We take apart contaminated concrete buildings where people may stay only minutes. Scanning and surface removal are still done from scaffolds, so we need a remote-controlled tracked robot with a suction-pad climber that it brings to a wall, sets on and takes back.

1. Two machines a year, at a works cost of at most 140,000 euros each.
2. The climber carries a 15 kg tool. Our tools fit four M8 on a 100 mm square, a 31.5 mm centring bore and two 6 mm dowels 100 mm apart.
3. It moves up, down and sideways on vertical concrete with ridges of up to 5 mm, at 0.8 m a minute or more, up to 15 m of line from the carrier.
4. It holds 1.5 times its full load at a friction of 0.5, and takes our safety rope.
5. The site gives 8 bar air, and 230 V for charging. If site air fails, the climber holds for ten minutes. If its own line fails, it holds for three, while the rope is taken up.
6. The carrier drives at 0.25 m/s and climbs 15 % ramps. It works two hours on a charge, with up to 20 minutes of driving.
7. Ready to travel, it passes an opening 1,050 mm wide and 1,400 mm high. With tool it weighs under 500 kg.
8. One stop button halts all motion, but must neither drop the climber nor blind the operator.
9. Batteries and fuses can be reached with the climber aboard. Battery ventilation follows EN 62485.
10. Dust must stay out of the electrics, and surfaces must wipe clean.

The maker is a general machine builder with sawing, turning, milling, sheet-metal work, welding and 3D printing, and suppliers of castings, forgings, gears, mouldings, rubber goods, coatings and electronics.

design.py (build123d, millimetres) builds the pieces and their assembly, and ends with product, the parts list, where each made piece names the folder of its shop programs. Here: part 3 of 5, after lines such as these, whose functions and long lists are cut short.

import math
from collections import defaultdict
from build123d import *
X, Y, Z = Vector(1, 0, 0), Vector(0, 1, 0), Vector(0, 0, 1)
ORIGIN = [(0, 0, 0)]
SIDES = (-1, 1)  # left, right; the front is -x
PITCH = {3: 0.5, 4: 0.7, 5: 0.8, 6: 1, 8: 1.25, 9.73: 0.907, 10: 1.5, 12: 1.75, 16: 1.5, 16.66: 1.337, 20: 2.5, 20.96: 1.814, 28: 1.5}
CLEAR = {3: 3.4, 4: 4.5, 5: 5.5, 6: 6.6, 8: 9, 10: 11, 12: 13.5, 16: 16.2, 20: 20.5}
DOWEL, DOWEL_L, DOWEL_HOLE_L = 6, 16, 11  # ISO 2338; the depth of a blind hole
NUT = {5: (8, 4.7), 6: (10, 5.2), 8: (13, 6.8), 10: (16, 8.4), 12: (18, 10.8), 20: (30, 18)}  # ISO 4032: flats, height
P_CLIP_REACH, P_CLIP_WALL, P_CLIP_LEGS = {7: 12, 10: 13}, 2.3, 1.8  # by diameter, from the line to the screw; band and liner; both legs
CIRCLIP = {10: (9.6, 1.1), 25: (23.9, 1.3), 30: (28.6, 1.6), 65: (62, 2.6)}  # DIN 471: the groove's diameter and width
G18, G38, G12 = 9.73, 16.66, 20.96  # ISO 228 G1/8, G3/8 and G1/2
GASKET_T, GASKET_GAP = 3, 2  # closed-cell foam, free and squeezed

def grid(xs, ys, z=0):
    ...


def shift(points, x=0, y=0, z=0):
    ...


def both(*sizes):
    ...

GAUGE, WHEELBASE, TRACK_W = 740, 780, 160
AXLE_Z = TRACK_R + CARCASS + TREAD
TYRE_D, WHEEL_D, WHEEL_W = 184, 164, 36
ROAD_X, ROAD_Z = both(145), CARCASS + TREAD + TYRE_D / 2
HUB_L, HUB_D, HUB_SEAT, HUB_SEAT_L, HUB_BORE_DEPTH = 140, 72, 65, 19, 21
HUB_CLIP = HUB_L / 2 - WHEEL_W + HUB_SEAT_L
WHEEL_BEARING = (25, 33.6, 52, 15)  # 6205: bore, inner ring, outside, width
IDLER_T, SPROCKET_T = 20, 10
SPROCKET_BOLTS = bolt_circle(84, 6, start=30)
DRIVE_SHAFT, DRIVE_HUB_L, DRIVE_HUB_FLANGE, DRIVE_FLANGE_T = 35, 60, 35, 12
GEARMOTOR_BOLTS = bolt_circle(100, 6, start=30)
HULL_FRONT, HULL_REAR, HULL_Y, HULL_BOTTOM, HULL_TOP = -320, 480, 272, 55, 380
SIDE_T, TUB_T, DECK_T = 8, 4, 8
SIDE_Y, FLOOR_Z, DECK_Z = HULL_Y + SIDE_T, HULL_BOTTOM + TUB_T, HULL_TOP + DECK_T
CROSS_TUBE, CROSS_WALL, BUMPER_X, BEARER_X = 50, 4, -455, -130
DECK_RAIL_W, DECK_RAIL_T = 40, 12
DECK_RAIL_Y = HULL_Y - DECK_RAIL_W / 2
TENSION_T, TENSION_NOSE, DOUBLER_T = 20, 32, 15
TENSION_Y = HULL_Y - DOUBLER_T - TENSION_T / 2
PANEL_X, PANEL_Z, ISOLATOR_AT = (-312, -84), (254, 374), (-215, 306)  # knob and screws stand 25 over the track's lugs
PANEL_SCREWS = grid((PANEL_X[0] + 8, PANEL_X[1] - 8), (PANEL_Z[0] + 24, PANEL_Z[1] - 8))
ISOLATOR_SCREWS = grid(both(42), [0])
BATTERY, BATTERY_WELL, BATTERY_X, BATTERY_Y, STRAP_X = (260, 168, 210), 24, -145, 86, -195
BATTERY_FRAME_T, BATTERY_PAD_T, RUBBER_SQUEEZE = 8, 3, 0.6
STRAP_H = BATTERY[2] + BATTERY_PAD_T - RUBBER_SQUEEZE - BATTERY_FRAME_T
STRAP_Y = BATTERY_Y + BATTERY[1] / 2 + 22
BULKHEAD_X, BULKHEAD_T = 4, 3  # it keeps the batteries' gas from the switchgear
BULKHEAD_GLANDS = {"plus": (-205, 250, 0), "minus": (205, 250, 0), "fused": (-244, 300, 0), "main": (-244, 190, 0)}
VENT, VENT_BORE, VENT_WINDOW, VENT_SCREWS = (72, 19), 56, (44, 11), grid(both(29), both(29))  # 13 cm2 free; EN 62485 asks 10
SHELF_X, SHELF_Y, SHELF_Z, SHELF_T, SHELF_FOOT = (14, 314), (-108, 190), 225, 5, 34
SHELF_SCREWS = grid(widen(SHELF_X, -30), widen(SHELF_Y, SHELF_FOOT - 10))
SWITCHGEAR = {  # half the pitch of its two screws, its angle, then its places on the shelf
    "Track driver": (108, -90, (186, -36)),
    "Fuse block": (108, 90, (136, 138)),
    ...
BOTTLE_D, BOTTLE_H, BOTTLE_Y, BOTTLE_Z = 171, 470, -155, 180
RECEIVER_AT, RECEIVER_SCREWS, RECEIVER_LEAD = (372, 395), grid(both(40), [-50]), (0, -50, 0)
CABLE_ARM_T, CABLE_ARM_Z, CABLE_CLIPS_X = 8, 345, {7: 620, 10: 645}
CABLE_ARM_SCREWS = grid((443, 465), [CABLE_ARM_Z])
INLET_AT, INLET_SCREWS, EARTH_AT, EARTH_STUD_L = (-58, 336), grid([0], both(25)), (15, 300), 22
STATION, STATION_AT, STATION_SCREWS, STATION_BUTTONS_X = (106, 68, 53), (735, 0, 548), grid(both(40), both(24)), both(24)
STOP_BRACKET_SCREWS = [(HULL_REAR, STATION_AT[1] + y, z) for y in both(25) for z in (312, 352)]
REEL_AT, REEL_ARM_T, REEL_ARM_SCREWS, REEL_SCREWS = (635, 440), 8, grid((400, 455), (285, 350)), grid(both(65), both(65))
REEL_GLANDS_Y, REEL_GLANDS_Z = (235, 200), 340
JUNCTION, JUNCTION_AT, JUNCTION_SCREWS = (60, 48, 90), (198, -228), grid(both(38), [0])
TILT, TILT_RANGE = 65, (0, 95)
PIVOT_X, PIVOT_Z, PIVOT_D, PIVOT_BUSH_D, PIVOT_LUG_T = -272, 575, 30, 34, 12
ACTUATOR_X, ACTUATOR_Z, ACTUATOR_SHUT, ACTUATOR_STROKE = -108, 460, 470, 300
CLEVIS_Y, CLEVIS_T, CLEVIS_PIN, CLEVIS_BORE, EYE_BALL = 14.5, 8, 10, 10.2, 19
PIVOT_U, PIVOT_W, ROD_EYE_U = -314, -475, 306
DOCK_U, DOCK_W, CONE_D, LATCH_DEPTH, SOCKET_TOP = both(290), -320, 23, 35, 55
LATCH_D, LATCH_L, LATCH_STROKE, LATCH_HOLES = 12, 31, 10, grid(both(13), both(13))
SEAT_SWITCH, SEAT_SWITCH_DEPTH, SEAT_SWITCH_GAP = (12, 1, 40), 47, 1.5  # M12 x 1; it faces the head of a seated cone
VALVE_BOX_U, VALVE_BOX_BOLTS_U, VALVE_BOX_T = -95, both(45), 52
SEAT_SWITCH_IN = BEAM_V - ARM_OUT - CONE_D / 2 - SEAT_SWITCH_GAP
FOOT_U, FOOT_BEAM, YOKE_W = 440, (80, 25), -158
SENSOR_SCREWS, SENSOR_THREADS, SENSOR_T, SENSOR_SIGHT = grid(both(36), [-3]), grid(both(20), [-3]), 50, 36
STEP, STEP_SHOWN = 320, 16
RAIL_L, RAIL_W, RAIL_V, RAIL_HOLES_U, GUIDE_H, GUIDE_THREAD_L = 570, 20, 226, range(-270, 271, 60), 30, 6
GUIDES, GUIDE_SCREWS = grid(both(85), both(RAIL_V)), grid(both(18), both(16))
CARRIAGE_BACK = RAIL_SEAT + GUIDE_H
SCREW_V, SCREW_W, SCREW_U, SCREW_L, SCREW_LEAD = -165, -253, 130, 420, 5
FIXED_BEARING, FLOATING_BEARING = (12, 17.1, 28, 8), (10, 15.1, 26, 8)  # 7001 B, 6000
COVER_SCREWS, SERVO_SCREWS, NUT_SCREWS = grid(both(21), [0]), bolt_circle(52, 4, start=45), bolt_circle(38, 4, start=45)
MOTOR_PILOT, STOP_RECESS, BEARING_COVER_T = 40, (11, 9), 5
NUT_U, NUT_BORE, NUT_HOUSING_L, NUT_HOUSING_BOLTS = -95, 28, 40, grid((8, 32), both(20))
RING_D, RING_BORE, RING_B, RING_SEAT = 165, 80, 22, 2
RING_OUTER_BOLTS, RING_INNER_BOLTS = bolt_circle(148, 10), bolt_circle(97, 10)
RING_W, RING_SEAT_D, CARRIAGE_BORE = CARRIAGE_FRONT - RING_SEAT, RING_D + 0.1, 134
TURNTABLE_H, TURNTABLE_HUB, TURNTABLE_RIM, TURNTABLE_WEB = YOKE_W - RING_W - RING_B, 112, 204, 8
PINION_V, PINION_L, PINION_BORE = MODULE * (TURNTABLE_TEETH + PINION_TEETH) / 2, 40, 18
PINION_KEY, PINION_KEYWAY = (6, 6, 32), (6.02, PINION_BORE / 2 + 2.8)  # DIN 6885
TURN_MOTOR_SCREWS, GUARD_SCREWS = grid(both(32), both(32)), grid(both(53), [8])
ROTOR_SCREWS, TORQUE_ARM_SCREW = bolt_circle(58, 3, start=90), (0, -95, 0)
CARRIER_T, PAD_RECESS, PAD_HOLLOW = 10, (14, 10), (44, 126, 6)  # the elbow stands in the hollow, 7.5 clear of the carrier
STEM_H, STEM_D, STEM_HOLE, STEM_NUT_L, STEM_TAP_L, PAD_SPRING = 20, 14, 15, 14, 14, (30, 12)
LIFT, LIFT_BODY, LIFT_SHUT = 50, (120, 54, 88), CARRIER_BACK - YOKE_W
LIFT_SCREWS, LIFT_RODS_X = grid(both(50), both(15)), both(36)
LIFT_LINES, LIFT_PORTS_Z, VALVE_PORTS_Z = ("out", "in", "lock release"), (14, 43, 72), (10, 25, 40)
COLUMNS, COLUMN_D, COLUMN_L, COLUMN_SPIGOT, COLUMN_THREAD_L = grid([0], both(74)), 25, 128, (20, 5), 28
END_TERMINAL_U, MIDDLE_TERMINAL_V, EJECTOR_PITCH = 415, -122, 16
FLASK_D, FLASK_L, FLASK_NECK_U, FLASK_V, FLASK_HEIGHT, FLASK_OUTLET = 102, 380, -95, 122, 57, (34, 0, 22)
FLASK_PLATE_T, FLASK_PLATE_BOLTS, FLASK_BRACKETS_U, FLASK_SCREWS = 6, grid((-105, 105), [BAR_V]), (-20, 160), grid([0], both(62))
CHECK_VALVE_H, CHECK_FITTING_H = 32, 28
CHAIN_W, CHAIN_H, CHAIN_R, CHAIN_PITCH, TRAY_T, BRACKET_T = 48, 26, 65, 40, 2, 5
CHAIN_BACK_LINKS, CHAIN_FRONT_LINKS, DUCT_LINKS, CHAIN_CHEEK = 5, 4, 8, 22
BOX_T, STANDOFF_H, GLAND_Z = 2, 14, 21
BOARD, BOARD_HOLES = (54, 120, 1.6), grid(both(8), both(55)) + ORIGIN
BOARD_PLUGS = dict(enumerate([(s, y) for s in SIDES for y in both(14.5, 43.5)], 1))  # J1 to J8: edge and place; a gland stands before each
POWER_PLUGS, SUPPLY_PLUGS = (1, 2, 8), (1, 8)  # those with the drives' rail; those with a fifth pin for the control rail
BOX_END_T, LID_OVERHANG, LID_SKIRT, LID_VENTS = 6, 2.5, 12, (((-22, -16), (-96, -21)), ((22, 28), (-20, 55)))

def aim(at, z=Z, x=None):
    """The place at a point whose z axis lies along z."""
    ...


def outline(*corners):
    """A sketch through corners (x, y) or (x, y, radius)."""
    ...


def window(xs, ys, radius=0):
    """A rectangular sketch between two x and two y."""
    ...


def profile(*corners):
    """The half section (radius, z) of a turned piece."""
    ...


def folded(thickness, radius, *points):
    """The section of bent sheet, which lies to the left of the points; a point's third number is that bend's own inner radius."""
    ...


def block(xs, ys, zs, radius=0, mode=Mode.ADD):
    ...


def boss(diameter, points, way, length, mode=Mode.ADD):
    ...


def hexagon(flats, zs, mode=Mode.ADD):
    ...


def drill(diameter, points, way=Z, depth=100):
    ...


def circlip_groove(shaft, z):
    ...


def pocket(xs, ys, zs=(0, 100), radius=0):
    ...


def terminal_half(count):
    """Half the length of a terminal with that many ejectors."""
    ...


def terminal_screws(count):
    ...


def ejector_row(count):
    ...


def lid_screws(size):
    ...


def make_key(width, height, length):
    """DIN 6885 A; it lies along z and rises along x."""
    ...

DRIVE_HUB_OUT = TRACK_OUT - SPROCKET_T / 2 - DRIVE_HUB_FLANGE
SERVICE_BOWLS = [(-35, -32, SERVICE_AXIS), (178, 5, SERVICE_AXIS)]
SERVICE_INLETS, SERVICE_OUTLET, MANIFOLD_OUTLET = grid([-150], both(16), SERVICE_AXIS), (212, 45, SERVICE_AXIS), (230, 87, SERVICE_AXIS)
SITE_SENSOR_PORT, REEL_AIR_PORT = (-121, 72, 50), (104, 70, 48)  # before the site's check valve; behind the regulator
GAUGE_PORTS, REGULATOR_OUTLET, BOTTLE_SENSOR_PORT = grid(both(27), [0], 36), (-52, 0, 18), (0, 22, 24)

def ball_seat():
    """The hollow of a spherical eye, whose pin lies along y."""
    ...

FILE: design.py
def make_actuator_housing():
    top = ACTUATOR_SHUT - 22
    with BuildPart() as housing:
        block((-72, 26), both(26), (18, 63), 25)
        extrude(Plane.XZ * outline((-14, 18), (-14, -14, 13), (14, -14, 13), (14, 18)), 10, both=True)
        boss(46, [(-46, 0, 63)], Z, 92)  # motor
        boss(38, [(0, 0, 63)], Z, top - 63)
        boss(41, [(0, 0, top)], -Z, 14)  # cap with the wiper
        boss(10, [(-46, 0, 155)], Z, 8)
        drill(25.2, [(0, 0, top)], -Z, 30)
        drill(32, [(0, 0, top - 20)], -Z, ACTUATOR_STROKE + 40)
        add(ball_seat(), mode=Mode.SUBTRACT)
    return housing.part


def make_actuator_rod():
    """Its eye is the origin."""
    nut = -42 - ACTUATOR_STROKE
    with BuildPart() as rod:
        revolve(profile((0, nut - 40), (15.9, nut - 40), (15.9, nut), (12.5, nut), (12.5, -19), (10.5, -17), (0, -17)), Axis.Z)
        extrude(Plane.XZ * outline((-7, -18), (7, -18), (14, -8, 6), (14, 14, 13), (-14, 14, 13), (-14, -8, 6)), 7, both=True)
        add(ball_seat(), mode=Mode.SUBTRACT)
    return rod.part


def make_latch_cylinder():
    with BuildPart() as body:
        block(both(19.75), both(19.75), (0, 55), 5)
        drill(10.1, ORIGIN, Z, 12)
        drill(25, [(0, 0, 12)], Z, LATCH_STROKE + 10)
        drill(4.3, LATCH_HOLES)
        boss(10, [(0, -19.75, 8)], -Y, 10)
    return body.part


def make_latch_piston():
    with BuildPart() as rod:
        boss(10, [(0, 0, 12)], -Z, 18 + LATCH_STROKE)
        boss(24.9, [(0, 0, 12)], Z, 10)
        drill(6, [(0, 0, -6 - LATCH_STROKE)], Z, 12)
    return rod.part


def make_seat_switch():
    """Its lock nut bears on z = 0, and its face looks toward -z."""
    size, _, length = SEAT_SWITCH
    with BuildPart() as switch:
        boss(size, [(0, 0, -SEAT_SWITCH_IN)], Z, length)
        hexagon(17, (0, 4))
    return switch.part


def make_cradle_valve_box():
    with BuildPart() as box:
        block(both(75), (-65, 45), (0, VALVE_BOX_T - 10), 8)
        block(both(77), (-67, 47), (VALVE_BOX_T - 10, VALVE_BOX_T), 10)
        block((-70, -48), (-12, 10), (VALVE_BOX_T, VALVE_BOX_T + 22), 4)  # air inlet
        drill(7, grid(both(67), (-57, 37), VALVE_BOX_T), -Z, 3)
        drill(8, grid(VALVE_BOX_BOLTS_U, [0]), Z, 14)
    return box.part


# ---------------------------------------------------------------- bought units of the climber


def rail_section(play):
    half = [
        (10 + play, -play), (10 + play, 8), (7.3 + play, 10), (7.3 + play, 12), (10 + play, 14), (10 + play, 16.6 + play),
        (9 + play, 17.5 + play)
    ]
    return Plane.YZ * outline(*half, *[(-y, z) for y, z in half[::-1]])


def make_rail():
    with BuildPart() as rail:
        extrude(rail_section(0), RAIL_L / 2, both=True)
        drill(6, grid(RAIL_HOLES_U, [0]))
        drill(9.5, grid(RAIL_HOLES_U, [0], 9))
    return rail.part


def make_guide_block():
    with BuildPart() as guide:
        block(both(25.25), both(22), (4.6, GUIDE_H))
        block(both(38.75), both(21.3), (4.6, GUIDE_H - 1.3))
        extrude(rail_section(0.08), 40, both=True, mode=Mode.SUBTRACT)
        drill(5, shift(GUIDE_SCREWS, z=GUIDE_H), -Z, GUIDE_THREAD_L)
    return guide.part


def make_ball_screw():
    """The shoulder at the fixed bearings is z = 0."""
    low = -SCREW_L
    with BuildPart() as screw:
        revolve(
            profile((0, low - 11), (5, low - 11), (5, low), (7, low), (8, low + 1), (8, 0), (6, 0), (6, 28), (5, 28), (5, 43), (0, 43)),
            Axis.Z
        )
        circlip_groove(10, low - FLOATING_BEARING[3] - CIRCLIP[10][1])
    return screw.part


def make_ball_nut():
    with BuildPart() as nut:
        boss(48, ORIGIN, -Z, 10)
        block(both(24), both(20), (-10, 0), mode=Mode.INTERSECT)
        boss(NUT_BORE - 0.04, ORIGIN, Z, NUT_HOUSING_L)
        drill(16, [(0, 0, -10)])
        drill(CLEAR[5], NUT_SCREWS, -Z)
    return nut.part


def make_lock_nut():
    with BuildPart() as nut:
        boss(16.5, ORIGIN, Z, 4)
        hexagon(19, (4, 11))
        drill(12, ORIGIN)
    return nut.part


COUPLING_SCREWS = [(10.5, -3, z) for z in (5.5, 24.5)]


def make_coupling():
    with BuildPart() as coupling:
        revolve(profile((5, 0), (15, 0), (15, 11), (13, 11), (13, 19), (15, 19), (15, 30), (7, 30), (7, 15), (5, 15)), Axis.Z)
        for zs in ((0, 11), (19, 30)):
            pocket((0, 20), both(0.5), zs)
        drill(6, COUPLING_SCREWS, -Y)
        drill(3.2, COUPLING_SCREWS, Y, 3)
        drill(3, COUPLING_SCREWS, Y)
    return coupling.part


def make_step_servo():
    """Planetary gear, motor, then brake, encoder and drive"""
    with BuildPart() as servo:
        boss(MOTOR_PILOT - 0.04, ORIGIN, -Z, 3)
        boss(60, ORIGIN, Z, 50)
        block(both(30), both(30), (50, 135), 6)
        block(both(29), both(29), (135, 195), 4)
        boss(16, [(0, -29, 145)], -Y, 6)
        drill(14.1, [(0, 0, -3)], Z, 23)
        drill(24, [(0, 0, 20)], Z, 10)
        drill(5, SERVO_SCREWS, Z, 10)
    return servo.part


def make_step_servo_shaft():
    with BuildPart() as shaft:
        boss(14, [(0, 0, -30)], Z, 55)
        boss(23.9, [(0, 0, 20.05)], Z, 9.9)
    return shaft.part


def make_turn_motor():
    """Worm gear, with the planetary stage, motor, brake, encoder and drive along x"""
    with BuildPart() as motor:
        block(both(45), (-68, 45), (-66, 0), 10)
        boss(MOTOR_PILOT - 0.04, ORIGIN, Z, 6)
        boss(56, [(45, -38, -35)], X, 45)
        extrude(Plane.YZ.offset(90) * window((-68, -8), (-65, -5), 6), 135)
        boss(16, [(205, -68, -35)], -Y, 6)
        drill(24.1, [(0, 0, 6)], -Z, 26)
        drill(34, [(0, 0, -20)], -Z, 20)
        drill(6, TURN_MOTOR_SCREWS, -Z, 12)
    return motor.part


PINION_SEAT = YOKE_W - 0.5 - PINION_L - CARRIAGE_BACK


def make_turn_motor_shaft():
    with BuildPart() as shaft:
        boss(33.9, [(0, 0, -20.05)], -Z, 19.9)
        boss(24, [(0, 0, -25)], Z, PINION_SEAT + 25)
        boss(PINION_BORE - 0.02, [(0, 0, PINION_SEAT)], Z, PINION_L - 1)
        with Locations((PINION_BORE / 2 - 3.5, 0, PINION_SEAT + PINION_L / 2)):
            add(make_key(*PINION_KEY), mode=Mode.SUBTRACT)
    return shaft.part


def make_turning_outer_ring():
    with BuildPart() as ring:
        revolve(
            profile(
                (62.25, 0), (RING_D / 2 - 0.6, 0), (RING_D / 2, 0.6), (RING_D / 2, RING_B), (62.25, RING_B), (62.25, 17), (68.25, 11),
                (62.25, 5)
            ),
            Axis.Z
        )
        drill(CLEAR[5], RING_OUTER_BOLTS)
        drill(9.5, shift(RING_OUTER_BOLTS, z=RING_B - 5.4))
    return ring.part


def make_turning_inner_ring():
    with BuildPart() as ring:  # the crossed rollers are drawn as one ridge
        revolve(
            profile((RING_BORE / 2, 0), (61.75, 0), (61.75, 4.6), (68.15, 11), (61.75, 17.4), (61.75, RING_B), (RING_BORE / 2, RING_B)),
            Axis.Z
        )
        drill(5, RING_INNER_BOLTS)
    return ring.part


ROTOR_W = RING_W + RING_B - 6
ROTOR_OUTLET_Z, STATOR_INLET_Z = TURNTABLE_H + 26, -55


def make_rotary_joint_rotor():
    with BuildPart() as rotor:
        revolve(
            profile(
                (0, -45), (15, -45), (15, -35), (10, -35), (10, -6), (35, -6), (35, 0), (19.9, 0), (19.9, ROTOR_OUTLET_Z + 8),
                (18, ROTOR_OUTLET_Z + 10), (0, ROTOR_OUTLET_Z + 10)
            ),
            Axis.Z
        )
        drill(CLEAR[4], ROTOR_SCREWS, -Z)
    return rotor.part


def make_rotary_joint_stator():
    arm = CARRIAGE_BACK - ROTOR_W
    with BuildPart() as stator:
        block(both(10), (TORQUE_ARM_SCREW[1] - 10, -16), (arm - 3, arm), 4)
        revolve(profile((0, -70), (22, -70, 3), (22, -7), (10.05, -7), (10.05, -34.9), (15.1, -34.9), (15.1, -45.1), (0, -45.1)), Axis.Z)
        drill(CLEAR[5], [TORQUE_ARM_SCREW], -Z)
    return stator.part


def make_lift_cylinder():
    length, width, height = LIFT_BODY
    with BuildPart() as body:
        block(both(length / 2), both(width / 2), (0, height), 4)
        for x in both(18):
            pocket((x - 2.5, x + 2.5), (width / 2 - 4, width))  # grooves for the position sensor
        boss(26, grid(LIFT_RODS_X, [-width / 2], LIFT_PORTS_Z[2]), -Y, 6)  # a spring lock on each guide rod
        drill(40, [(0, 0, 8)], Z, LIFT + 14)
        drill(16.1, [(0, 0, height)], -Z, 20)
        drill(16.1, grid(LIFT_RODS_X, [0], 2))
        drill(8, LIFT_SCREWS, Z, 18)
        drill(G18, [(0, -width / 2, z) for z in LIFT_PORTS_Z], Y, 6.5)
    return body.part


def make_lift_yoke():
    with BuildPart() as yoke:
        block(both(59), both(23), (LIFT_SHUT - 12, LIFT_SHUT), 5)
        boss(16, grid(LIFT_RODS_X, [0], 3), Z, LIFT_SHUT - 8)
        boss(16, [(0, 0, 8)], Z, LIFT_SHUT - 12)
        boss(39.9, [(0, 0, 8)], Z, 14)
        drill(8, shift(LIFT_SCREWS, z=LIFT_SHUT), -Z, 12)
    return yoke.part

def make_terminal(count):
    """The base for the ejectors, with a bus node and the lifts' regulator in the middle, and a lift valve and a lock valve at each end"""
    half = terminal_half(count)
    with BuildPart() as base:
        block(both(30), both(half), (0, 22), 2)
        for ys in ((-half, 20 - half), both(14), (half - 20, half)):
            block(both(30), ys, (22, 50), 2)
        boss(11, grid([30], ejector_row(count), 12), X, 4)
        for s in SIDES:
            boss(11, [(-16, s * half, z) for z in VALVE_PORTS_Z], s * Y, 4)
        drill(CLEAR[5], terminal_screws(count))
    return base.part


def make_ejector():
    with BuildPart() as ejector:
        block(both(28), both(EJECTOR_PITCH / 2 - 0.3), (0, 26), 2)
        block((2, 26), both(6), (26, 33), 1)  # vacuum sensor
        block((-12, 0), both(5), (26, 34), 1)  # release valve
        boss(12, [(-20, 0, 26)], Z, 9)  # silencer
    return ejector.part


def make_air_flask():
    """The face of its neck is z = 0."""
    r, wall = FLASK_D / 2, 6
    with BuildPart() as flask:
        revolve(
            profile(
                (0, -FLASK_L), (r, -FLASK_L, 40), (r, -26, 34), (15, -20), (15, 0), (9, 0), (9, -28), (r - wall, -33, 30),
                (r - wall, wall - FLASK_L, 34), (0, wall - FLASK_L)
            ),
            Axis.Z
        )
    return flask.part


def make_flask_regulator():
    with BuildPart() as regulator:
        boss(18, ORIGIN, -Z, 18)  # M18 x 1.5
        hexagon(32, (0, 40))
        boss(14, [FLASK_OUTLET], -X, 2 * FLASK_OUTLET[0])  # outlet and filling nipple
        boss(26, [(0, 0, FLASK_OUTLET[2])], Y, 32)  # gauge
        boss(30, [(0, 0, 40)], Z, 12)  # handwheel
    return regulator.part


def make_flask_bracket():
    """Foot, strap and rubber liner are drawn as one"""
    with BuildPart() as bracket:
        block(both(12), both(70), (0, 5), 4)
        block(both(12), both(22), (0, 12))
        boss(FLASK_D + 6, [(-12, 0, FLASK_HEIGHT)], X, 24)
        drill(FLASK_D, [(-12, 0, FLASK_HEIGHT)], X)
        drill(CLEAR[5], FLASK_SCREWS)
    return bracket.part


def chain_link(open_top):
    """One link of the chain, along x; its narrower side lies toward +z, the inside of the bend."""
    half, high = CHAIN_PITCH / 2, CHAIN_H / 2
    with BuildPart() as link:
        extrude(
            Plane.XZ * outline((1 - half, -high), (half - 1, -high), (half - 1, 0), (half - 5, high), (5 - half, high), (1 - half, 0)),
            CHAIN_W / 2, both=True
        )
        pocket(both(half), both(CHAIN_W / 2 - 5), (3 - high if open_top >= 0 else -high, high if open_top > 0 else high - 3))
        for x in both(half):
            pocket((x - 11, x + 11), both(CHAIN_W / 2 - 5), both(high))
        if open_top:
            drill(CLEAR[5], [(0, 0, -high)])
    return link.part


def make_energy_chain():
    """Its hinged links are drawn as one piece, with two side bands for their overlapping cheeks"""
    back = [Pos((k + 0.5) * CHAIN_PITCH, 0, -CHAIN_R) for k in range(CHAIN_BACK_LINKS)]
    bend = [Rot(0, 36 * (k + 0.5), 0) * Pos(0, 0, 1.5 - CHAIN_R) for k in range(5)]
    front = [Pos((k + 0.5) * CHAIN_PITCH, 0, CHAIN_R) * Rot(0, 180, 0) for k in range(CHAIN_FRONT_LINKS)]
    outer = CHAIN_R + CHAIN_CHEEK / 2
    band = folded(
        CHAIN_CHEEK, outer - CHAIN_CHEEK - 0.5, (CHAIN_FRONT_LINKS * CHAIN_PITCH - 6, outer), (-outer, outer), (-outer, -outer),
        (CHAIN_BACK_LINKS * CHAIN_PITCH - 6, -outer)
    )
    with BuildPart() as chain:
        for places, open_top in ((back[:-1] + bend + front[:-1], 0), (back[-1:], 1), (front[-1:], -1)):
            link = chain_link(open_top)
            with Locations(*places):
                add(link)
        for y in both(CHAIN_W / 2 - 2.5):
            extrude(Plane.XZ.offset(y) * band, 1.5, both=True)
    return chain.part


def make_chain_duct():
    """The straight length of the same chain that leads the lines to the bending one."""
    places = [Pos((k + 0.5) * CHAIN_PITCH, 0, 0) for k in range(DUCT_LINKS)]
    with BuildPart() as duct:
        for group, open_top in ((places[1:-1], 0), ([places[0], places[-1]], 1)):
            link = chain_link(open_top)
            with Locations(*group):
                add(link)
        for y in both(CHAIN_W / 2 - 2.5):
            block((6, DUCT_LINKS * CHAIN_PITCH - 6), (y - 1.5, y + 1.5), both(CHAIN_CHEEK / 2))
    return duct.part


def make_wall_sensor():
    with BuildPart() as sensor:
        block(both(45), both(12), (0, SENSOR_T), 3)
        drill(14, [(20, 12, SENSOR_SIGHT)], -Y, 2)  # camera
        drill(8, grid((-10, -26), [12], SENSOR_SIGHT), -Y, 2)  # laser and its receiver
        boss(12, [(-50, 0, 20)], X, 100)  # an M12 bus socket at each end
        drill(CLEAR[4], SENSOR_SCREWS)
        drill(5, SENSOR_THREADS, Z, 12)
    return sensor.part


def make_junction_box():
    length, width, height = JUNCTION
    with BuildPart() as box:
        block(both(length / 2 + 14), both(10), (0, 4), 4)
        block(both(length / 2), both(width / 2), (0, height), 2)
        boss(16, [(-length / 2, -14, 72)], -X, 14)  # the tool's M12 socket, capped
        drill(CLEAR[4], JUNCTION_SCREWS)
    return box.part


# ---------------------------------------------------------------- parts list

STEEL, STRONG_STEEL, STAINLESS = "mild steel S235", "structural steel S355", "stainless steel 304"
LINED_STRIP = "mild steel strip with sintered bronze and PTFE lining"
ALLOY, SHEET_ALLOY = "aluminium 6061-T6", "aluminium 5052-H32"
BLACK, DARK, PALE = "#232324 paint", "#3d3c3e anodised aluminium", "#a9a8a3 anodised aluminium"


def made(material, finish, *names):
    return {name: {"folder": name.lower().replace(" ", "_"), "material": material, "finish": finish} for name in names}


def bought(name, material, finish, grams, *threads):
    return {"bought": name, "material": material, "finish": finish, "grams": grams, "threads": sum(threads, [])}


def tapped(size, points, way, depth, male=False, pitch=None):
    return [{"male": male, "d": size, "pitch": pitch or PITCH[size], "from": p, "to": Vector(p) + way * depth} for p in points]


def stud(size, way, length, pitch=None):
    return tapped(size, ORIGIN, way, length, True, pitch)


GEARMOTOR = "track gear motor 24 V 600 W 3000 rpm, bevel-planetary gearbox 120:1, spring brake, encoder"
ACTUATOR = "electric linear actuator 24 V, 6000 N, 5 mm/s, stroke 300, spherical eyes, end switches"
CAN_SOCKET = "CAN on M12 5-pole to CiA 303-1"
DRIVE_SOCKET = "M12 power socket, ordered as 1 +24 V, 2 CAN_H, 3 0 V, 4 CAN_L"
STEP_SERVO = f"servo motor 24 V 200 W with CAN drive, brake, absolute encoder and planetary gearbox 5:1; {DRIVE_SOCKET}"
TURN_SERVO = f"servo motor 24 V 150 W with CAN drive, brake, multi-turn absolute encoder, planetary 6:1 and worm gearbox 70:1; {DRIVE_SOCKET}"
LIFT_CYLINDER = "guided air cylinder 40 x 50 with spring rod locks, released by air, and analogue position sensor, 10 bar"
LATCH_CYLINDER = "compact air cylinder 25 x 10, spring extended, with position switch"
TERMINAL = (
    "ejector terminal 24 V, CAN, with supply pressure sensor: per pad an ejector 50 l/min with bistable valve, check valve, pneumatic air saving, "
    "a normally closed release (blow-off) valve on the pad's side of the check valve, filter and vacuum sensor; two spring-centred, closed-centre "
    "5/3 lift valves behind a proportional regulator, two normally venting 3/2 lock valves; all coils on a supply of their own; "
    "M12 8-pole socket, ordered as 1 +24 V coils, 2 +24 V logic, 3 0 V, 4 CAN_H, 5 CAN_L"
)
VALVE_BOX = (
    "valve box 24 V, CAN, with a normally venting 3/2 latch valve whose coil has a supply of its own, eight switch inputs and inclinometer; "
    f"{DRIVE_SOCKET}, 5 +24 V coil"
)
FLASK = "carbon-wrapped air cylinder 2 l, 300 bar, with shut-off valve, burst disc, gauge and regulator to 4.5 bar, 500 l/min"
SERVICE_UNIT = "air service unit G1/2, 10 bar: two check valves, shut-off, filters, regulator, outlet manifold"
ROTARY_JOINT = "rotary union with slip ring, one air passage 10 bar, five ways 24 V 4 A; the rotor's lead leaves along the axis"
RAIL = "profile rail 20, 570 long, with two carriages, 17.8 kN"
BALL_SCREW = "ball screw and nut 16 x 5, thread 420 long, 13.5 kN"
TURNING_RING = "bolted crossed roller bearing 80 x 165 x 22, static 50.9 kN"
BOTTLE = "compressed air bottle 8 l, 300 bar, with twin valve"
REGULATOR = "bottle regulator 300 to 6.5 bar, 800 l/min, with relief valve and two gauges"
RECEIVER = f"radio remote receiver 24 V 5 W, {CAN_SOCKET}, with wired operator link and two stop contacts, which also open when the link is lost"
STOP_STATION = "emergency stop button station, IP66, 24 V 3 A: red mushroom head with 2 NC, blue reset button with 1 NO"
REEL = (
    "spring-driven twin reel 500 x 186, core 250, with slip ring, 6 ways 24 V 20 A, air swivel and polyethylene bell mouth R120; "
    "with 20 m of 16 x 11 hose and 2x6+2x1.5+2x0.5 cable"
)
THRUST_BEARING = "angular contact ball bearing 7001 B, 12 x 28 x 8"
BUFFER = "rubber stop buffer 30 x 20 M8, stud 20 mm"
CHAIN = "energy chain 48 x 26, pitch 40, R65"

PIECES = {
    **made(STEEL, BLACK, "Side cover", "Tub", "Deck rail", "Actuator lug", "Bottle shelf", "Battery frame", "Idler disc", "Bulkhead"),
    **made(STEEL, BLACK, "Stop bracket", "Reel arm"),
    **made(STEEL, "#3b3b37 paint", "Cross tube", "Pedestal plate", "Pivot lug"),
    **made(ALLOY, "#3b3b37 paint", "Road wheel"),
    **made(STEEL, "zinc steel", "Battery strap", "Tension block", "End washer"),
    **made(STRONG_STEEL, BLACK, "Left side", "Right side", "Nose doubler", "Cable arm", "Wheel hub", "Sprocket hub"),
    **made("wear steel 450 HB", BLACK, "Sprocket"),
    **made("steel C45", "zinc steel", "Stub axle", "Pivot pin", "Dock cone", "Latch bolt"),
    **made("alloy steel 42CrMo4", "blackened steel", "Pinion", "Turntable", "Actuator pin"),  # from quenched and tempered bar
    **made("alloy steel 42CrMo4", "zinc steel", "Idler axle"),  # likewise
    **made("spring steel", "zinc steel", "Centring spring"),
    **made(STAINLESS, "stainless steel", "Bottle band", "Pad stem"),
    **made(ALLOY, "#4b4b49 paint", "Cradle arm", "Cradle tie", "Pivot block", "Cradle lug", "Cradle rest"),
    **made(ALLOY, DARK, "Deck", "Dock socket", "Rail bar", "Foot beam", "Upper brace", "Lower brace", "Tool plate", "Carriage", "End stop"),
    **made(ALLOY, DARK, "Deck lid", "Tool arm", "Flask plate"),
    **made(ALLOY, BLACK, "Battery hatch", "Post"),
    **made("PA12", "black plastic", "Line horn"),
    **made(ALLOY, "#55606b anodised aluminium", "End carrier", "Middle carrier"),
    **made(ALLOY, PALE, "Side beam", "Corner plate", "Anchor plate", "Box plate", "Hub cover", "Panel frame", "Air distributor"),
    **made(ALLOY, PALE, "Fixed block", "Floating block", "Bearing cover", "Motor plate", "Nut housing", "Column guide"),
    **made(ALLOY, "#cfcfcc anodised aluminium", "Pad disc"),
    **made("steel C45", "chrome", "Guide column"),
    **made(SHEET_ALLOY, PALE, "Climber box", "Climber box end", "Climber lid", "Target plate", "Duct clamp", "Switchgear shelf"),
    **made(SHEET_ALLOY, "#5d5f60 paint", "Service panel", "Pinion guard", "Left bracket", "Right bracket"),
    **made(SHEET_ALLOY, "#2e2e30 paint", "Carrier box", "Carrier box end", "Carrier lid", "Left tray", "Right tray"),
    **made(ALLOY, "aluminium", "Beam sleeve", "Arm sleeve"),
    **made("rubber NR", "#484a48 rubber", "Tyre"),
    **made("rubber EPDM", "#b9babd rubber", "Pad facing"),
    **made("rubber CR", "black rubber", "Pad spring", "Battery pad", "Battery liner", "Deck seal"),
    **made("foam", "#2c2c2e rubber", "Pad seal", "Hatch gasket", "Hatch strip", "Cover gasket"),  # closed-cell EPDM
    **made("foam", "#2c2c2e rubber", "Deck gasket", "Carrier gasket", "Climber gasket"),  # likewise
    **made("FR4", "green", "Controller board"),
    "Track": bought("rubber track belt 160 x 60 x 37, steel cords and links", "rubber", "#22211e rubber", 12500),
    "Track gearmotor": bought(GEARMOTOR, "steel", BLACK, 13500, tapped(8, GEARMOTOR_BOLTS, -Z, 16)),
    "Track gearmotor shaft": bought(
        GEARMOTOR, "steel", "bright steel", 1100, tapped(12, [(0, 0, SIDE_T + DRIVE_HUB_OUT + DRIVE_HUB_L - 2)], -Z, 28)
    ),
    "Sprocket key": bought("parallel key DIN 6885 A 10 x 8 x 50", "steel", "bright steel", 30),
    "Pinion key": bought("parallel key DIN 6885 A 6 x 6 x 32", "steel", "bright steel", 9),
    "Set screw": {"bought": "ISO4026 M6x8"},
    "Earth stud": {"bought": f"ROD M5x{EARTH_STUD_L}"},
    "Tension stud": {"bought": "ROD M10x100"},
    **{
        f"{name} {ring} ring": {"bought": f"BEARING {size}"}
        for name, size in (("Wheel bearing", 6205), ("Floating bearing", 6000)) for ring in ("inner", "outer")
    },
    **{f"Fixed bearing {ring} ring": bought(THRUST_BEARING, "bearing steel", "ground steel", 11) for ring in ("inner", "outer")},
    **{
        f"Circlip {d}": bought(f"shaft circlip DIN 471 {d} x {t}", "spring steel", "blackened spring steel", grams) | {"flexible": True}
        for d, t, grams in ((10, 1, 0.4), (25, 1.2, 1.8), (30, 1.5, 3.3), (65, 2.5, 18))
    },
    "Pivot bush": bought("wrapped composite bush 30 x 34 x 20", LINED_STRIP, "tin-plated steel", 30),
    "Column bush": bought("wrapped composite bush 25 x 28 x 25", LINED_STRIP, "tin-plated steel", 23),
    "Thrust washer": bought("composite thrust washer 32 x 54 x 1.5", LINED_STRIP, "tin-plated steel", 16),
    "Dowel": {"bought": f"ISO2338 {DOWEL}x{DOWEL_L}"},
    "Breather": bought("membrane breather vent M16 x 1.5, IP67", "PA6", "black plastic", 4, stud(16, -Z, 8)),
    "Battery vent": bought("hooded vent 72 x 72 with stainless gauze, 13 cm2 free area, IP43", "PA6", "black plastic", 45),
    "Vent membrane": bought("self-adhesive membrane vent patch 18 x 88, IP67", "PET", "black plastic", 0.5),
    "Button screw": {"bought": "ISO7380 M5x20"},
    "Eye bolt": bought("eye bolt DIN580 M10, 230 kg, steel C15E, zinc-plated", "forged steel C15E", "zinc steel", 93, stud(10, -Z, 17)),
    "Lifting point": bought("swivelling lifting point M10 x 20, 400 kg in any direction", "steel", "zinc steel", 150, stud(10, -Z, 20)),
    "Column washer": bought("hardened clamping washer DIN6340 M12, 35 x 5", "steel C45", "blackened steel", 33),
    "Stem washer": bought("large or penny washer ISO7093 M8, 24 x 2, zinc steel", "zinc steel", "zinc steel", 6.2),
    "Sealing ring": bought("flat sealing ring DIN 7603 8 x 12 x 1, copper, for M8", "copper", "copper", 0.5),
    **{
        f"P-clip {d}": bought(f"rubber-lined steel cable clip for {d} mm, 12 wide, M5", "zinc steel", "zinc steel", 6) for d in P_CLIP_REACH
    },
    "Buffer stud": bought(BUFFER, "zinc steel", "zinc steel", 18, stud(8, -Z, 20)),
    "Rest buffer": bought(BUFFER, "rubber", "black rubber", 13),
    "Elbow 6": bought("low push-in elbow G1/8, 6 mm tube, swivelling, 10 bar", "brass", "#2f78b4 plastic", 13, stud(G18, -Z, 6)),
    "Elbow 8": bought("low push-in elbow G1/8, 8 mm tube, swivelling, 10 bar", "brass", "#2f78b4 plastic", 16, stud(G18, -Z, 6)),
    "Elbow 16": bought("push-in elbow G3/8, 16 mm tube, swivelling, 10 bar", "brass", "#2f78b4 plastic", 60, stud(G38, -Z, 6)),
    "Check valve": bought(
        "check valve G3/8, female to male, 10 bar", "brass", "nickel", 70, stud(G38, -Z, 6), tapped(G38, [(0, 0, CHECK_VALVE_H)], -Z, 9)
    ),
    "Check fitting": bought("push-in fitting G1/8, 8 mm tube, with check valve, 10 bar", "brass", "nickel", 20, stud(G18, -Z, 6)),
    "Air flask": bought(FLASK, "aluminium", "#2a2a2c paint", 2000, tapped(18, ORIGIN, -Z, 22, pitch=1.5)),  # filled
    "Flask regulator": bought(FLASK, "brass", "black paint", 400, stud(18, -Z, 18, 1.5)),
    "Flask bracket": bought("rubber-lined cylinder clip for 102 mm, with foot and toggle strap", "aluminium", "black paint", 110),
    "Limiter": bought("headed compression limiter M6 x 10, knurled", "brass", "brass", 5),
    "Line clamp": bought("pipe clamp DIN 3015, group 4, for 30 mm, with rubber insert", "PP", "black plastic", 45),
    "Blanking plug": bought("screw plug G1/8 with seal", "brass", "nickel", 6, stud(G18, -Z, 6)),
    **{
        f"Gland {d}": bought(f"cable gland M16 x 1.5, IP68, for {d} mm cable", "PA6", "dark grey plastic", 7, stud(16, -Z, 8))
        for d in (6, 8, 9)
    },
    "Clinch nut": {"bought": "CLINCH M4"},
    "Gland nut": bought("gland locknut M16 x 1.5", "brass", "nickel", 5, tapped(16, ORIGIN, Z, 4)),
    "Standoff": {"bought": f"STANDOFF M3x{STANDOFF_H}"},
    "Tie mount": bought("bonded cable tie mount 19 x 19", "PA6", "black plastic", 1),
    "Battery": bought("sealed lead-acid battery 12 V 75 Ah, M6 studs sunk below the lid, end grips", "ABS", "dark grey plastic", 24000),
    "Track driver": bought(
        "dual motor driver 24 V, 2 x 60 A, with precharge, brake outputs, encoder and inhibit inputs, CAN", "aluminium", "aluminium", 1600
    ),
    "Fuse block": bought("fuse block 32 V with minus bar; fuses 2 A, 5 A unswitched, 100 A, 10 A, 15 A switched", "PA6", "black plastic", 550),
    "Battery fuses": bought("twin fuse holder 48 V with one common terminal; fuses 125 A and 20 A", "PA6", "grey plastic", 320),
    "Contactor": bought("sealed contactor, coil 24 V, 150 A, with mirror contact", "PA6", "black plastic", 430),
    "Safety relay": bought(
        "safety relay 24 V 3 W on its rail: two two-channel inputs, monitored reset, feedback loop", "PA6", "yellow plastic", 380
    ),
    "Isolator": bought("battery isolator switch 150 A, 48 V, IP66, ignition protected to ISO 8846", "PA6", "#5d5a40 plastic", 420),
    "Service unit": bought(
        SERVICE_UNIT, "aluminium", "#8c8c83 paint", 3400, tapped(28, SERVICE_BOWLS, Y, 10), tapped(G12, [SERVICE_OUTLET], -X, 12),
        tapped(G18, [SITE_SENSOR_PORT], -Y, 8)
    ),
    "Regulator knob": bought(SERVICE_UNIT, "acetal (POM)", "#2f6fb0 plastic", 60),
    "Filter bowl": bought(SERVICE_UNIT, "aluminium", "#9c9c95 paint", 110, stud(28, -Z, 9)),
    "Outlet manifold": bought(SERVICE_UNIT, "brass", "#a08c72 brass", 750, tapped(G12, [SERVICE_OUTLET], -X, 11, True)),
    "Air bottle": bought(BOTTLE, "steel", "#d6d7cf paint", 12000, tapped(25, [(0, 0, BOTTLE_H)], -Z, 18, pitch=2)),
    "Bottle valve": bought(BOTTLE, "brass", "chrome", 480, stud(25, -Z, 16, 2), tapped(22.9, [(0, 0, 36)], -Z, 10, pitch=1.814)),
    "Valve knob": bought(BOTTLE, "PA6", "black plastic", 35),
    "Bottle regulator": bought(
        REGULATOR, "brass", "brass", 750, stud(22.9, -Z, 9, 1.814), tapped(G18, GAUGE_PORTS, -Z, 8), tapped(G18, [BOTTLE_SENSOR_PORT], -Y, 8)
    ),
    **{
        name: bought(f"pressure sensor 0 to {bar} bar, 24 V 1 W, {CAN_SOCKET}, G1/8", "stainless steel", "stainless steel", 60, stud(G18, -Z, 7))
        for name, bar in (("Site air sensor", 16), ("Bottle sensor", 400))
    },
    "Gauge": bought(REGULATOR, "steel", "#cfcbc0 paint", 90, stud(G18, -Z, 7)),
    "Receiver": bought(RECEIVER, "aluminium", "#c9c9c4 paint", 1100, tapped(6, RECEIVER_SCREWS, Z, 12)),
    "Receiver front": bought(RECEIVER, "PC", "#55555a plastic", 60),
    "Charger": bought("sealed battery charger, class II, 24 V 16 A", "ABS", "#2f3d47 plastic", 2600),
    "Mains inlet": bought(
        "locking mains inlet 230 V, IP65, with sealing cap, fuse T4A and earth lead; its cord has a 30 mA RCD plug", "PA6", "black plastic", 70
    ),
    "Umbilical outlet": bought("junction box 24 V with two M12 connectors and an air coupling", "aluminium", "#3d4650 paint", 350),
    "Tilt driver": bought(f"actuator motor driver 24 V 10 A, CAN; {DRIVE_SOCKET}", "aluminium", "#85867a paint", 750),
    "Stop station": bought(STOP_STATION, "PC", "yellow plastic", 190, tapped(4, STATION_SCREWS, Z, 9)),
    "Stop button": bought(STOP_STATION, "PA6", "red plastic", 28),
    "Reset button": bought(STOP_STATION, "PA6", "blue plastic", 18),
    "Reel stand": bought(REEL, "steel", BLACK, 5000, tapped(8, REEL_SCREWS, Z, 9)),
    "Reel drum": bought(REEL, "steel", BLACK, 10000),
    "Reel coil": bought(REEL, "TPU", "black plastic", 8400),
    "Junction box": bought("junction box 24 V with a heavy-duty connector, 6 ways, and an M12 connector for the tool", "aluminium", "aluminium", 380),
    "Actuator housing": bought(ACTUATOR, "aluminium", "#4a4a4c paint", 1630),
    "Actuator rod": bought(ACTUATOR, "stainless steel", "chrome", 830),
    "Actuator ball": bought(ACTUATOR, "bearing steel", "ground steel", 22),
    "Latch cylinder": bought(LATCH_CYLINDER, "aluminium", "aluminium", 190),
    "Latch piston": bought(LATCH_CYLINDER, "stainless steel", "stainless steel", 35, tapped(6, [(0, 0, -6 - LATCH_STROKE)], Z, 12)),
    "Cradle valve box": bought(VALVE_BOX, "aluminium", "#59595b paint", 1400, tapped(8, grid(VALVE_BOX_BOLTS_U, [0]), Z, 14)),
    "Seat switch": bought(
        "inductive proximity sensor M12 x 1, flush, 4 mm, 24 V, with lock nut and lead", "brass", "nickel", 30,
        stud(SEAT_SWITCH[0], -Z, SEAT_SWITCH_IN, SEAT_SWITCH[1])
    ),
    "Rail": bought(RAIL, "bearing steel", "ground steel", 1260),
    "Guide block": bought(RAIL, "bearing steel", "ground steel", 300, tapped(5, shift(GUIDE_SCREWS, z=GUIDE_H), -Z, GUIDE_THREAD_L)),
    "Ball screw": bought(
        BALL_SCREW, "bearing steel", "bright steel", 650, stud(16, -Z, SCREW_L, SCREW_LEAD), tapped(12, [(0, 0, 16)], Z, 12, True, 1)
    ),
    "Ball nut": bought(BALL_SCREW, "bearing steel", "grey steel", 220, tapped(16, [(0, 0, -10)], Z, 50, pitch=SCREW_LEAD)),
    "Lock nut": bought("bearing lock nut M12 x 1", "steel", "blackened steel", 14, tapped(12, ORIGIN, Z, 11, pitch=1)),
    "Coupling": bought(
        "clamping bellows coupling 10 / 14, 10 N m", "aluminium", "aluminium", 45, tapped(3, shift(COUPLING_SCREWS, y=3.5), Y, 8)
    ),
    "Step servo": bought(STEP_SERVO, "aluminium", BLACK, 2500, tapped(5, SERVO_SCREWS, Z, 10)),
    "Step servo shaft": bought(STEP_SERVO, "steel", "bright steel", 95),
    "Turn motor": bought(TURN_SERVO, "aluminium", BLACK, 3400, tapped(6, TURN_MOTOR_SCREWS, -Z, 12)),
    "Turn motor shaft": bought(TURN_SERVO, "steel", "bright steel", 350),
    "Turning outer ring": bought(TURNING_RING, "bearing steel", "ground steel", 1479),
    "Turning inner ring": bought(TURNING_RING, "bearing steel", "ground steel", 1121, tapped(5, RING_INNER_BOLTS, Z, RING_B)),
    "Rotary joint rotor": bought(ROTARY_JOINT, "aluminium", "aluminium", 300),
    "Rotary joint stator": bought(ROTARY_JOINT, "aluminium", "black paint", 240),
    "Lift cylinder": bought(
        LIFT_CYLINDER, "aluminium", "aluminium", 1300, tapped(8, LIFT_SCREWS, Z, 18),
        tapped(G18, [(0, -LIFT_BODY[1] / 2, z) for z in LIFT_PORTS_Z], Y, 6.5)
    ),
    "Lift yoke": bought(LIFT_CYLINDER, "steel", "bright steel", 850, tapped(8, shift(LIFT_SCREWS, z=LIFT_SHUT), -Z, 12)),
    "End terminal": bought(TERMINAL, "PA6-GF30", "#8d949b plastic", 420),
    "Middle terminal": bought(TERMINAL, "PA6-GF30", "#8d949b plastic", 480),
    "Ejector": bought(TERMINAL, "PA6-GF30", "#2f6fb0 plastic", 60),
    "Energy chain": bought(CHAIN, "TPE", "#1f2024 plastic", 330),
    "Chain duct": bought(CHAIN + ", straight length", "PA6-GF30", "#1f2024 plastic", 190),
    "Wall sensor": bought(
        f"wall sensor 24 V 3 W, {CAN_SOCKET}: camera, laser range finder and inclinometer", "aluminium", "#b4b9c2 paint", 190,
        tapped(5, SENSOR_THREADS, Z, 12)
    ),
}
PIECES["Latch bolt"]["threads"] = tapped(6, [(0, 0, 2)], Z, 8, True)
PIECES["Pad stem"]["threads"] = tapped(8, [(0, 0, STEM_H)], -Z, STEM_TAP_L - 2) + tapped(
    8, [(0, 0, -CARRIER_T - STEM_NUT_L)], Z, STEM_NUT_L - 2, True
)
PIECES["Guide column"]["threads"] = tapped(12, [(0, 0, -COLUMN_SPIGOT[1])], Z, COLUMN_THREAD_L - 3)
PIECES["Tension block"]["threads"] = tapped(10, [(-TENSION_NOSE, 0, TENSION_T / 2)], X, 16)


# ---------------------------------------------------------------- assembly

WORLD = Location()
CRADLE = Pos(PIVOT_X, 0, PIVOT_Z) * Rot(0, -TILT, 0) * Pos(-PIVOT_U, 0, -PIVOT_W)
SLIDE = CRADLE * Pos(STEP_SHOWN, 0, 0)
HAND = {-1: "left", 1: "right"}
LATCHES = {f"{HAND[s]} {kind}": (u, s) for kind, u in (("latch", DOCK_U[1]), ("lower latch", DOCK_U[0])) for s in SIDES}
FEET = {"upper foot": CRADLE, "lower foot": CRADLE * Rot(0, 0, 180), "middle foot": SLIDE}


def spot(place, point=(0, 0, 0)):
    return (place * Pos(Vector(point))).position


def heading(place, way=Z):
    return (spot(place, way) - place.position).normalized()


def upright(y, x=0, z=0):
    """The place of a plate that stands in the xz plane, with its thickness toward -y."""
    return aim((x, y, z), -Y, X)


def upright_pair(inner, thickness, x=0, z=0):
    return [upright(-inner, x, z), upright(inner + thickness, x, z)]


class Bench:
    """Notes each copy's place, body and step as it is put, in the frame of the sub-assembly in hand."""

    def __init__(self):
        self.places, self.bodies, self.glands = defaultdict(list), defaultdict(list), {}
        self.joins, self.joints, self.wheels, self.harnesses, self.open_groups = [], [], [], [], [[]]
        self.work_on("carrier", WORLD)

    def work_on(self, body, frame):
        self.body, self.frame = body, frame

    def place_of(self, copy):
        piece, _, number = copy.rpartition("-")
        return self.places[piece][int(number) - 1]

    def note(self, piece, place, body=None):
        self.places[piece].append(self.frame * place)
        copy = f"{piece}-{len(self.places[piece])}"
        self.bodies[body or self.body].append(copy)
        return copy

    def step(self, copies, way, travel=100):
        """way: where the copies come from, a list of moves from their place outward, or how they are laid in place."""
        if isinstance(way, str):
            words = {"in_place": way}
        elif isinstance(way, list):
            words = {"path": [heading(self.frame, move) * move.length for move in way]}
        else:
            words = {"from": heading(self.frame, way), "travel": travel}
        self.open_groups[-1].append({"put": copies, **words})
        return copies

    def put(self, piece, places, way=Z, travel=100, body=None):
        if isinstance(places, Location):
            return self.put(piece, [places], way, travel, body)[0]
        return self.step([self.note(piece, place, body) for place in places], way, travel)

    def unit(self, place, parts, way=Z, travel=100):
        """The parts (piece, body) of a bought unit, which share one origin."""
        return self.step([self.note(piece, place, body) for piece, body in parts], way, travel)

    def screws(self, size, length, points, way=Z, on=WORLD, body=None, then=()):
        """Those in tapped holes are set with medium threadlocker."""
        PIECES[f"Screw M{size}x{length}"] = {"bought": f"ISO4762 M{size}x{length}"}
        return self.put(f"Screw M{size}x{length}", [on * aim(p, way) for p in points], [heading(on, way) * (length + 10), *then], body=body)

    def nuts(self, size, points, way=Z, travel=30, then=(), locking=True):
        piece, standard = (f"Locking nut M{size}", "ISO7040") if locking else (f"Nut M{size}", "ISO4032")
        PIECES[piece] = {"bought": f"{standard} M{size}"}
        return self.put(piece, [aim(p, way) for p in points], [way * travel, *then])

    def dowels(self, host, points, way=-Z):
        """The points lie on the host's face; half of each dowel stands out of it."""
        self.join("press", host, self.put("Dowel", [aim(Vector(p) - way * DOWEL_L / 2, way) for p in points], way, 25))

    def clinch(self, sheet, points, way):
        self.join("press", sheet, self.put("Clinch nut", [aim(p, way) for p in points], way, 10))

    def join(self, how, copies, others):
        listed = lambda names: [names] if isinstance(names, str) else names
        self.joins += [[a, b, how] for a in listed(copies) for b in listed(others)]

    def joint(self, name, kind, on, moves, at, axis, **words):
        self.joints.append(
            {"name": name, "type": kind, "on": on, "moves": moves, "at": spot(self.frame, at), "axis": heading(self.frame, axis), **words}
        )

    def begin(self):
        self.open_groups.append([])

    def finish(self, name, way=Z, travel=150):
        steps = self.open_groups.pop()
        self.open_groups[-1].append({"group": name, "steps": steps})
        self.step(["@" + name], way, travel)


def fit_chassis(b):
    tub = b.put("Tub", WORLD)
    b.join("weld", tub, b.put("Battery frame", Pos(0, 0, FLOOR_Z), Z, 400))  # outside only
    bearer_z = HULL_TOP - DECK_RAIL_T - CROSS_TUBE / 2
    left, right = upright_pair(HULL_Y, SIDE_T)
    sides = [b.put("Left side", left, -Y)]
    tubes = b.put("Cross tube", [Pos(x, 0, z) * Rot(0, 0, 90) for x, z in ((BUMPER_X, AXLE_Z), (BEARER_X, bearer_z))], Y, 600)
    sides.append(b.put("Right side", right, Y))
    b.join("weld", sides, [tub, *tubes])  # MIG fillets throughout
    b.join("weld", b.put("Bulkhead", aim((BULKHEAD_X, 0, 0), X, Y), Z, 400), [tub, *sides])  # gas-tight, from behind
    for s, side in zip(SIDES, sides):
        b.join("weld", side, b.put("Deck rail", Pos(0, s * DECK_RAIL_Y, HULL_TOP - DECK_RAIL_T)))  # from below only
    for s, side, place in zip(SIDES, sides, upright_pair(HULL_Y - DOUBLER_T, DOUBLER_T)):
        b.join("weld", b.put("Nose doubler", place, Z, 400), [side, tub, tubes[0]])
    b.join("weld", tubes[1], b.put("Actuator lug", upright_pair(CLEVIS_Y, CLEVIS_T, ACTUATOR_X, ACTUATOR_Z)))
    b.join("weld", tub, b.put("Bottle shelf", Pos(HULL_REAR, BOTTLE_Y, BOTTLE_Z), X))
    place = upright(-SIDE_Y, *RECEIVER_AT)
    b.step([b.note("Receiver", place), b.note("Receiver front", place * Pos(0, 0, 66))], -Y)
    b.screws(6, 16, shift(RECEIVER_SCREWS, z=-SIDE_T), -Z, place, then=[Y * 60, Z * 150])


def fit_wheel(b, name, s, x, z, idler=False):
    out, piece = s * Y, "Idler axle" if idler else "Stub axle"
    axle = b.put(piece, aim((x, s * SIDE_Y, z), out), out)
    if idler:
        b.put("Tension block", aim((x, s * (HULL_Y - DOUBLER_T), z), -out), -out, 60)
    b.nuts(
        20, [(x, s * (HULL_Y - idler * (DOUBLER_T + TENSION_T)), z)], -out, 56,
        then=[-out * 30, Z * 300] if idler else [X * 80 - out * 30, Z * 400]
    )
    middle = aim((x, s * GAUGE / 2, z), out)
    b.begin()
    hub = b.put("Wheel hub", middle, body=name)
    if idler:
        b.join("weld", hub, b.put("Idler disc", middle * Pos(0, 0, -IDLER_T / 2), out, body=name))
    for end in (middle, middle * Rot(180, 0, 0)):
        if not idler:
            wheel = b.put("Road wheel", end * Pos(0, 0, HUB_L / 2 - WHEEL_W), heading(end), body=name)
            b.join("glue", wheel, hub)  # retaining compound
            b.put(f"Circlip {HUB_SEAT}", end * Pos(0, 0, HUB_CLIP), heading(end), 30, name)
            b.join("glue", wheel, b.put("Tyre", end * Pos(0, 0, HUB_L / 2 - WHEEL_W), heading(end), body=name))
        inner, outer = b.unit(
            end * Pos(0, 0, HUB_L / 2 - HUB_BORE_DEPTH), [("Wheel bearing inner ring", None), ("Wheel bearing outer ring", name)],
            heading(end)
        )
        b.join("press", outer, hub)
        b.join("press", inner, axle)  # a push fit between shoulder and circlip, so that a wheel comes off by hand
    b.finish(name, out, 200)
    if not idler:
        b.wheels.append([name, f"Tyre-{len(b.places['Tyre'])}"])
    b.put("Circlip 25", middle * Pos(0, 0, HUB_L / 2 - HUB_BORE_DEPTH + WHEEL_BEARING[3]), out, 30)
    b.joint(name, "hinge", "carrier", name, middle.position, -Y)


def fit_track(b, s):
    out, name = s * Y, f"{HAND[s]} track"
    flange = (WHEELBASE / 2, s * HULL_Y, AXLE_Z)
    b.step(
        [b.note("Track gearmotor", aim(flange, out, Z)), b.note("Track gearmotor shaft", aim(flange, out, -Z), name)],
        [-out * 120, -X * 150, -out * 45, Z * 400]
    )
    b.screws(8, 20, shift(GEARMOTOR_BOLTS, z=SIDE_T), on=aim(flange, out, Z))
    hub = aim(flange, out, -Z) * Pos(0, 0, SIDE_T + DRIVE_HUB_OUT)
    b.work_on(name, hub)
    b.put("Sprocket key", Pos(DRIVE_SHAFT / 2 - 5, 0, 29), X, 20)
    b.put("Sprocket hub", WORLD)
    b.wheels.append([name, b.put("Sprocket", Pos(0, 0, DRIVE_HUB_FLANGE))])
    b.screws(8, 20, shift(SPROCKET_BOLTS, z=DRIVE_HUB_FLANGE + SPROCKET_T))
    b.put("End washer", Pos(0, 0, DRIVE_HUB_L))
    b.screws(12, 30, [(0, 0, DRIVE_HUB_L + 5)])
    b.work_on("carrier", WORLD)
    b.joint(name, "hinge", "carrier", name, (WHEELBASE / 2, s * GAUGE / 2, AXLE_Z), -Y)
    for number, x in enumerate(ROAD_X, 1):
        fit_wheel(b, f"{HAND[s]} wheel {number}", s, x, ROAD_Z)
    fit_wheel(b, f"{HAND[s]} idler", s, -WHEELBASE / 2, AXLE_Z, idler=True)
    b.put("Tension stud", aim((-WHEELBASE / 2 - TENSION_NOSE + 14 - 100, s * TENSION_Y, AXLE_Z), -X), -X)
    for k in range(2):
        b.nuts(10, [(BUMPER_X - CROSS_TUBE / 2 - k * NUT[10][1], s * TENSION_Y, AXLE_Z)], -X, 40, locking=False)
    b.put("Track", upright(s * GAUGE / 2, 0, AXLE_Z), "wound")  # it is endless, and is levered on with the idler backed off


def fit_power(b):
    b.join("glue", b.put("Battery liner", Pos(0, 0, FLOOR_Z), [Z * 100, -X * 500]), "Tub-1")
    for name, (y, z, _) in BULKHEAD_GLANDS.items():
        b.glands["Bulkhead", name] = b.put("Gland 9", aim((BULKHEAD_X, y, z), -X), [-X * 30, -Y * y, Z * 300])
        b.put("Gland nut", aim((BULKHEAD_X + BULKHEAD_T, y, z), X), [X * 30, -Y * y, Z * 300])
    # Their studs face the hatch, so that the leads come off before the batteries move.
    b.put("Battery", [Pos(BATTERY_X, y, FLOOR_Z) * Rot(0, 0, 180) for y in both(BATTERY_Y)], [Z * 28, -X * 150, Z * 65, -X * 400])
    place = Pos(STRAP_X, 0, FLOOR_Z + BATTERY_FRAME_T)
    b.begin()
    strap = b.put("Battery strap", place)
    b.join("glue", strap, b.put("Battery pad", [place * Pos(0, y, STRAP_H - BATTERY_PAD_T) for y in both(STRAP_Y - 35)], -Z, 20))
    b.finish("battery strap", [Z * 30, -X * 200, Z * 400])
    b.screws(6, 8, grid([STRAP_X], both(STRAP_Y), FLOOR_Z + BATTERY_FRAME_T + 2))
    b.put("Switchgear shelf", WORLD, Z, 350)
    b.screws(5, 10, shift(SHELF_SCREWS, z=FLOOR_Z + SHELF_T))
    for name, (half, angle, *places) in SWITCHGEAR.items():
        for place in (Pos(*at, SHELF_Z) * Rot(0, 0, angle) for at in places):
            b.put(name, place, Z, 200)
            b.screws(5, 10, grid([0], both(half), 5), on=place)
    b.work_on("carrier", upright(-SIDE_Y))
    b.begin()
    b.clinch(b.put("Service panel", WORLD), shift(ISOLATOR_SCREWS, *ISOLATOR_AT), -Z)
    b.finish("service panel")
    b.put("Panel frame", Pos(0, 0, BOX_T))
    b.screws(5, 14, shift(PANEL_SCREWS, z=BOX_T + 5))
    b.put("Isolator", Pos(*ISOLATOR_AT, BOX_T))
    b.screws(4, 10, shift(ISOLATOR_SCREWS, *ISOLATOR_AT, BOX_T + 4))
    b.put("Mains inlet", Pos(*INLET_AT))
    b.screws(5, 10, shift(INLET_SCREWS, *INLET_AT, 4))
    b.put("Earth stud", Pos(*EARTH_AT, EARTH_STUD_L - SIDE_T))  # on a spot left bare; its ring terminal lies between the nuts
    b.nuts(5, [(*EARTH_AT, 0)], locking=False)
    b.nuts(5, [(*EARTH_AT, NUT[5][1] + 1)])
    b.put("Cable arm", WORLD)
    b.screws(8, 16, shift(CABLE_ARM_SCREWS, z=CABLE_ARM_T))
    b.work_on("carrier", WORLD)
    wire_power(b)


def fit_reel(b):
    b.put("Reel arm", upright(SIDE_Y + REEL_ARM_T), Y)
    b.screws(8, 16, REEL_ARM_SCREWS, -Z, upright(SIDE_Y + REEL_ARM_T))
    for number, (piece, y) in enumerate(zip(("Gland 8", "Gland 6"), REEL_GLANDS_Y), 1):
        b.glands["Rear", number] = b.put(piece, aim((HULL_REAR, y, REEL_GLANDS_Z), X), X, 30)
    place = aim((REEL_AT[0], SIDE_Y + REEL_ARM_T, REEL_AT[1]), Y, -X)
    b.unit(place, [("Reel stand", None), ("Reel drum", "reel"), ("Reel coil", "reel")], Y, 200)
    b.screws(8, 16, shift(REEL_SCREWS, z=-REEL_ARM_T), -Z, place)
    b.joint("reel", "hinge", "carrier", "reel", place.position, Y)
    wire_reel(b)

def fit_stop_station(b):
    b.put("Stop bracket", Pos(0, STATION_AT[1], 0), X)
    b.screws(6, 10, shift(STOP_BRACKET_SCREWS, TUB_T), X)
    reset, stop = (Pos(STATION_AT) * Pos(x, 0, STATION[2]) for x in STATION_BUTTONS_X)
    b.step([b.note("Stop station", Pos(STATION_AT)), b.note("Stop button", stop), b.note("Reset button", reset)], Z)
    b.screws(4, 12, shift(STATION_SCREWS, z=-TUB_T), -Z, Pos(STATION_AT))


def fit_box(b, name, size, screws, board_y, glands):
    """A control box with its board and glands, in the frame in hand."""
    b.begin()
    base = b.put(f"{name} box", WORLD)
    ends = b.put(f"{name} box end", upright_pair(size[1] / 2 - BOX_END_T, BOX_END_T), Z, size[2] + 10)
    b.join("weld", base, ends)  # TIG, tight all round, from outside
    b.join("press", base, b.put("Standoff", [Pos(p) for p in shift(BOARD_HOLES, y=board_y)], -Z, 20))
    b.finish(f"{name} box")
    b.screws(4, 12, shift(screws, z=BOX_T))  # with sealant under their heads
    for number in glands:
        s, y = BOARD_PLUGS[number]
        place = aim((s * size[0] / 2, board_y + y, GLAND_Z), s * X, Z)
        b.glands[name, number] = b.put("Gland 8" if number in POWER_PLUGS else "Gland 6", place, s * X, 20)
        b.put("Gland nut", place * Pos(0, 0, -BOX_T - 4), -s * X, 12)
    b.put("Controller board", Pos(0, board_y, STANDOFF_H), Z, size[2])
    b.screws(3, 8, shift(BOARD_HOLES, y=board_y, z=STANDOFF_H + BOARD[2]))


def close_box(b, name, size, vents=()):
    b.work_on(name.lower(), b.place_of(f"{name} box-1") * Pos(0, 0, size[2] + GASKET_GAP))
    b.begin()
    lid = b.put(f"{name} lid", WORLD)
    b.join("glue", lid, b.put(f"{name} gasket", Pos(0, 0, -GASKET_T), -Z, 20))
    for xs, ys in vents:
        b.join("glue", lid, b.put("Vent membrane", aim((sum(xs) / 2, sum(ys) / 2, 0), -Z), -Z, 20))
    b.finish(f"{name} lid", Z, 60)
    b.screws(3, 10, shift(lid_screws(size), z=BOX_T))


def fit_vent(b, place):
    b.put("Battery vent", place, Z, 30)
    b.screws(5, 25, shift(VENT_SCREWS, z=VENT[1]), on=place)
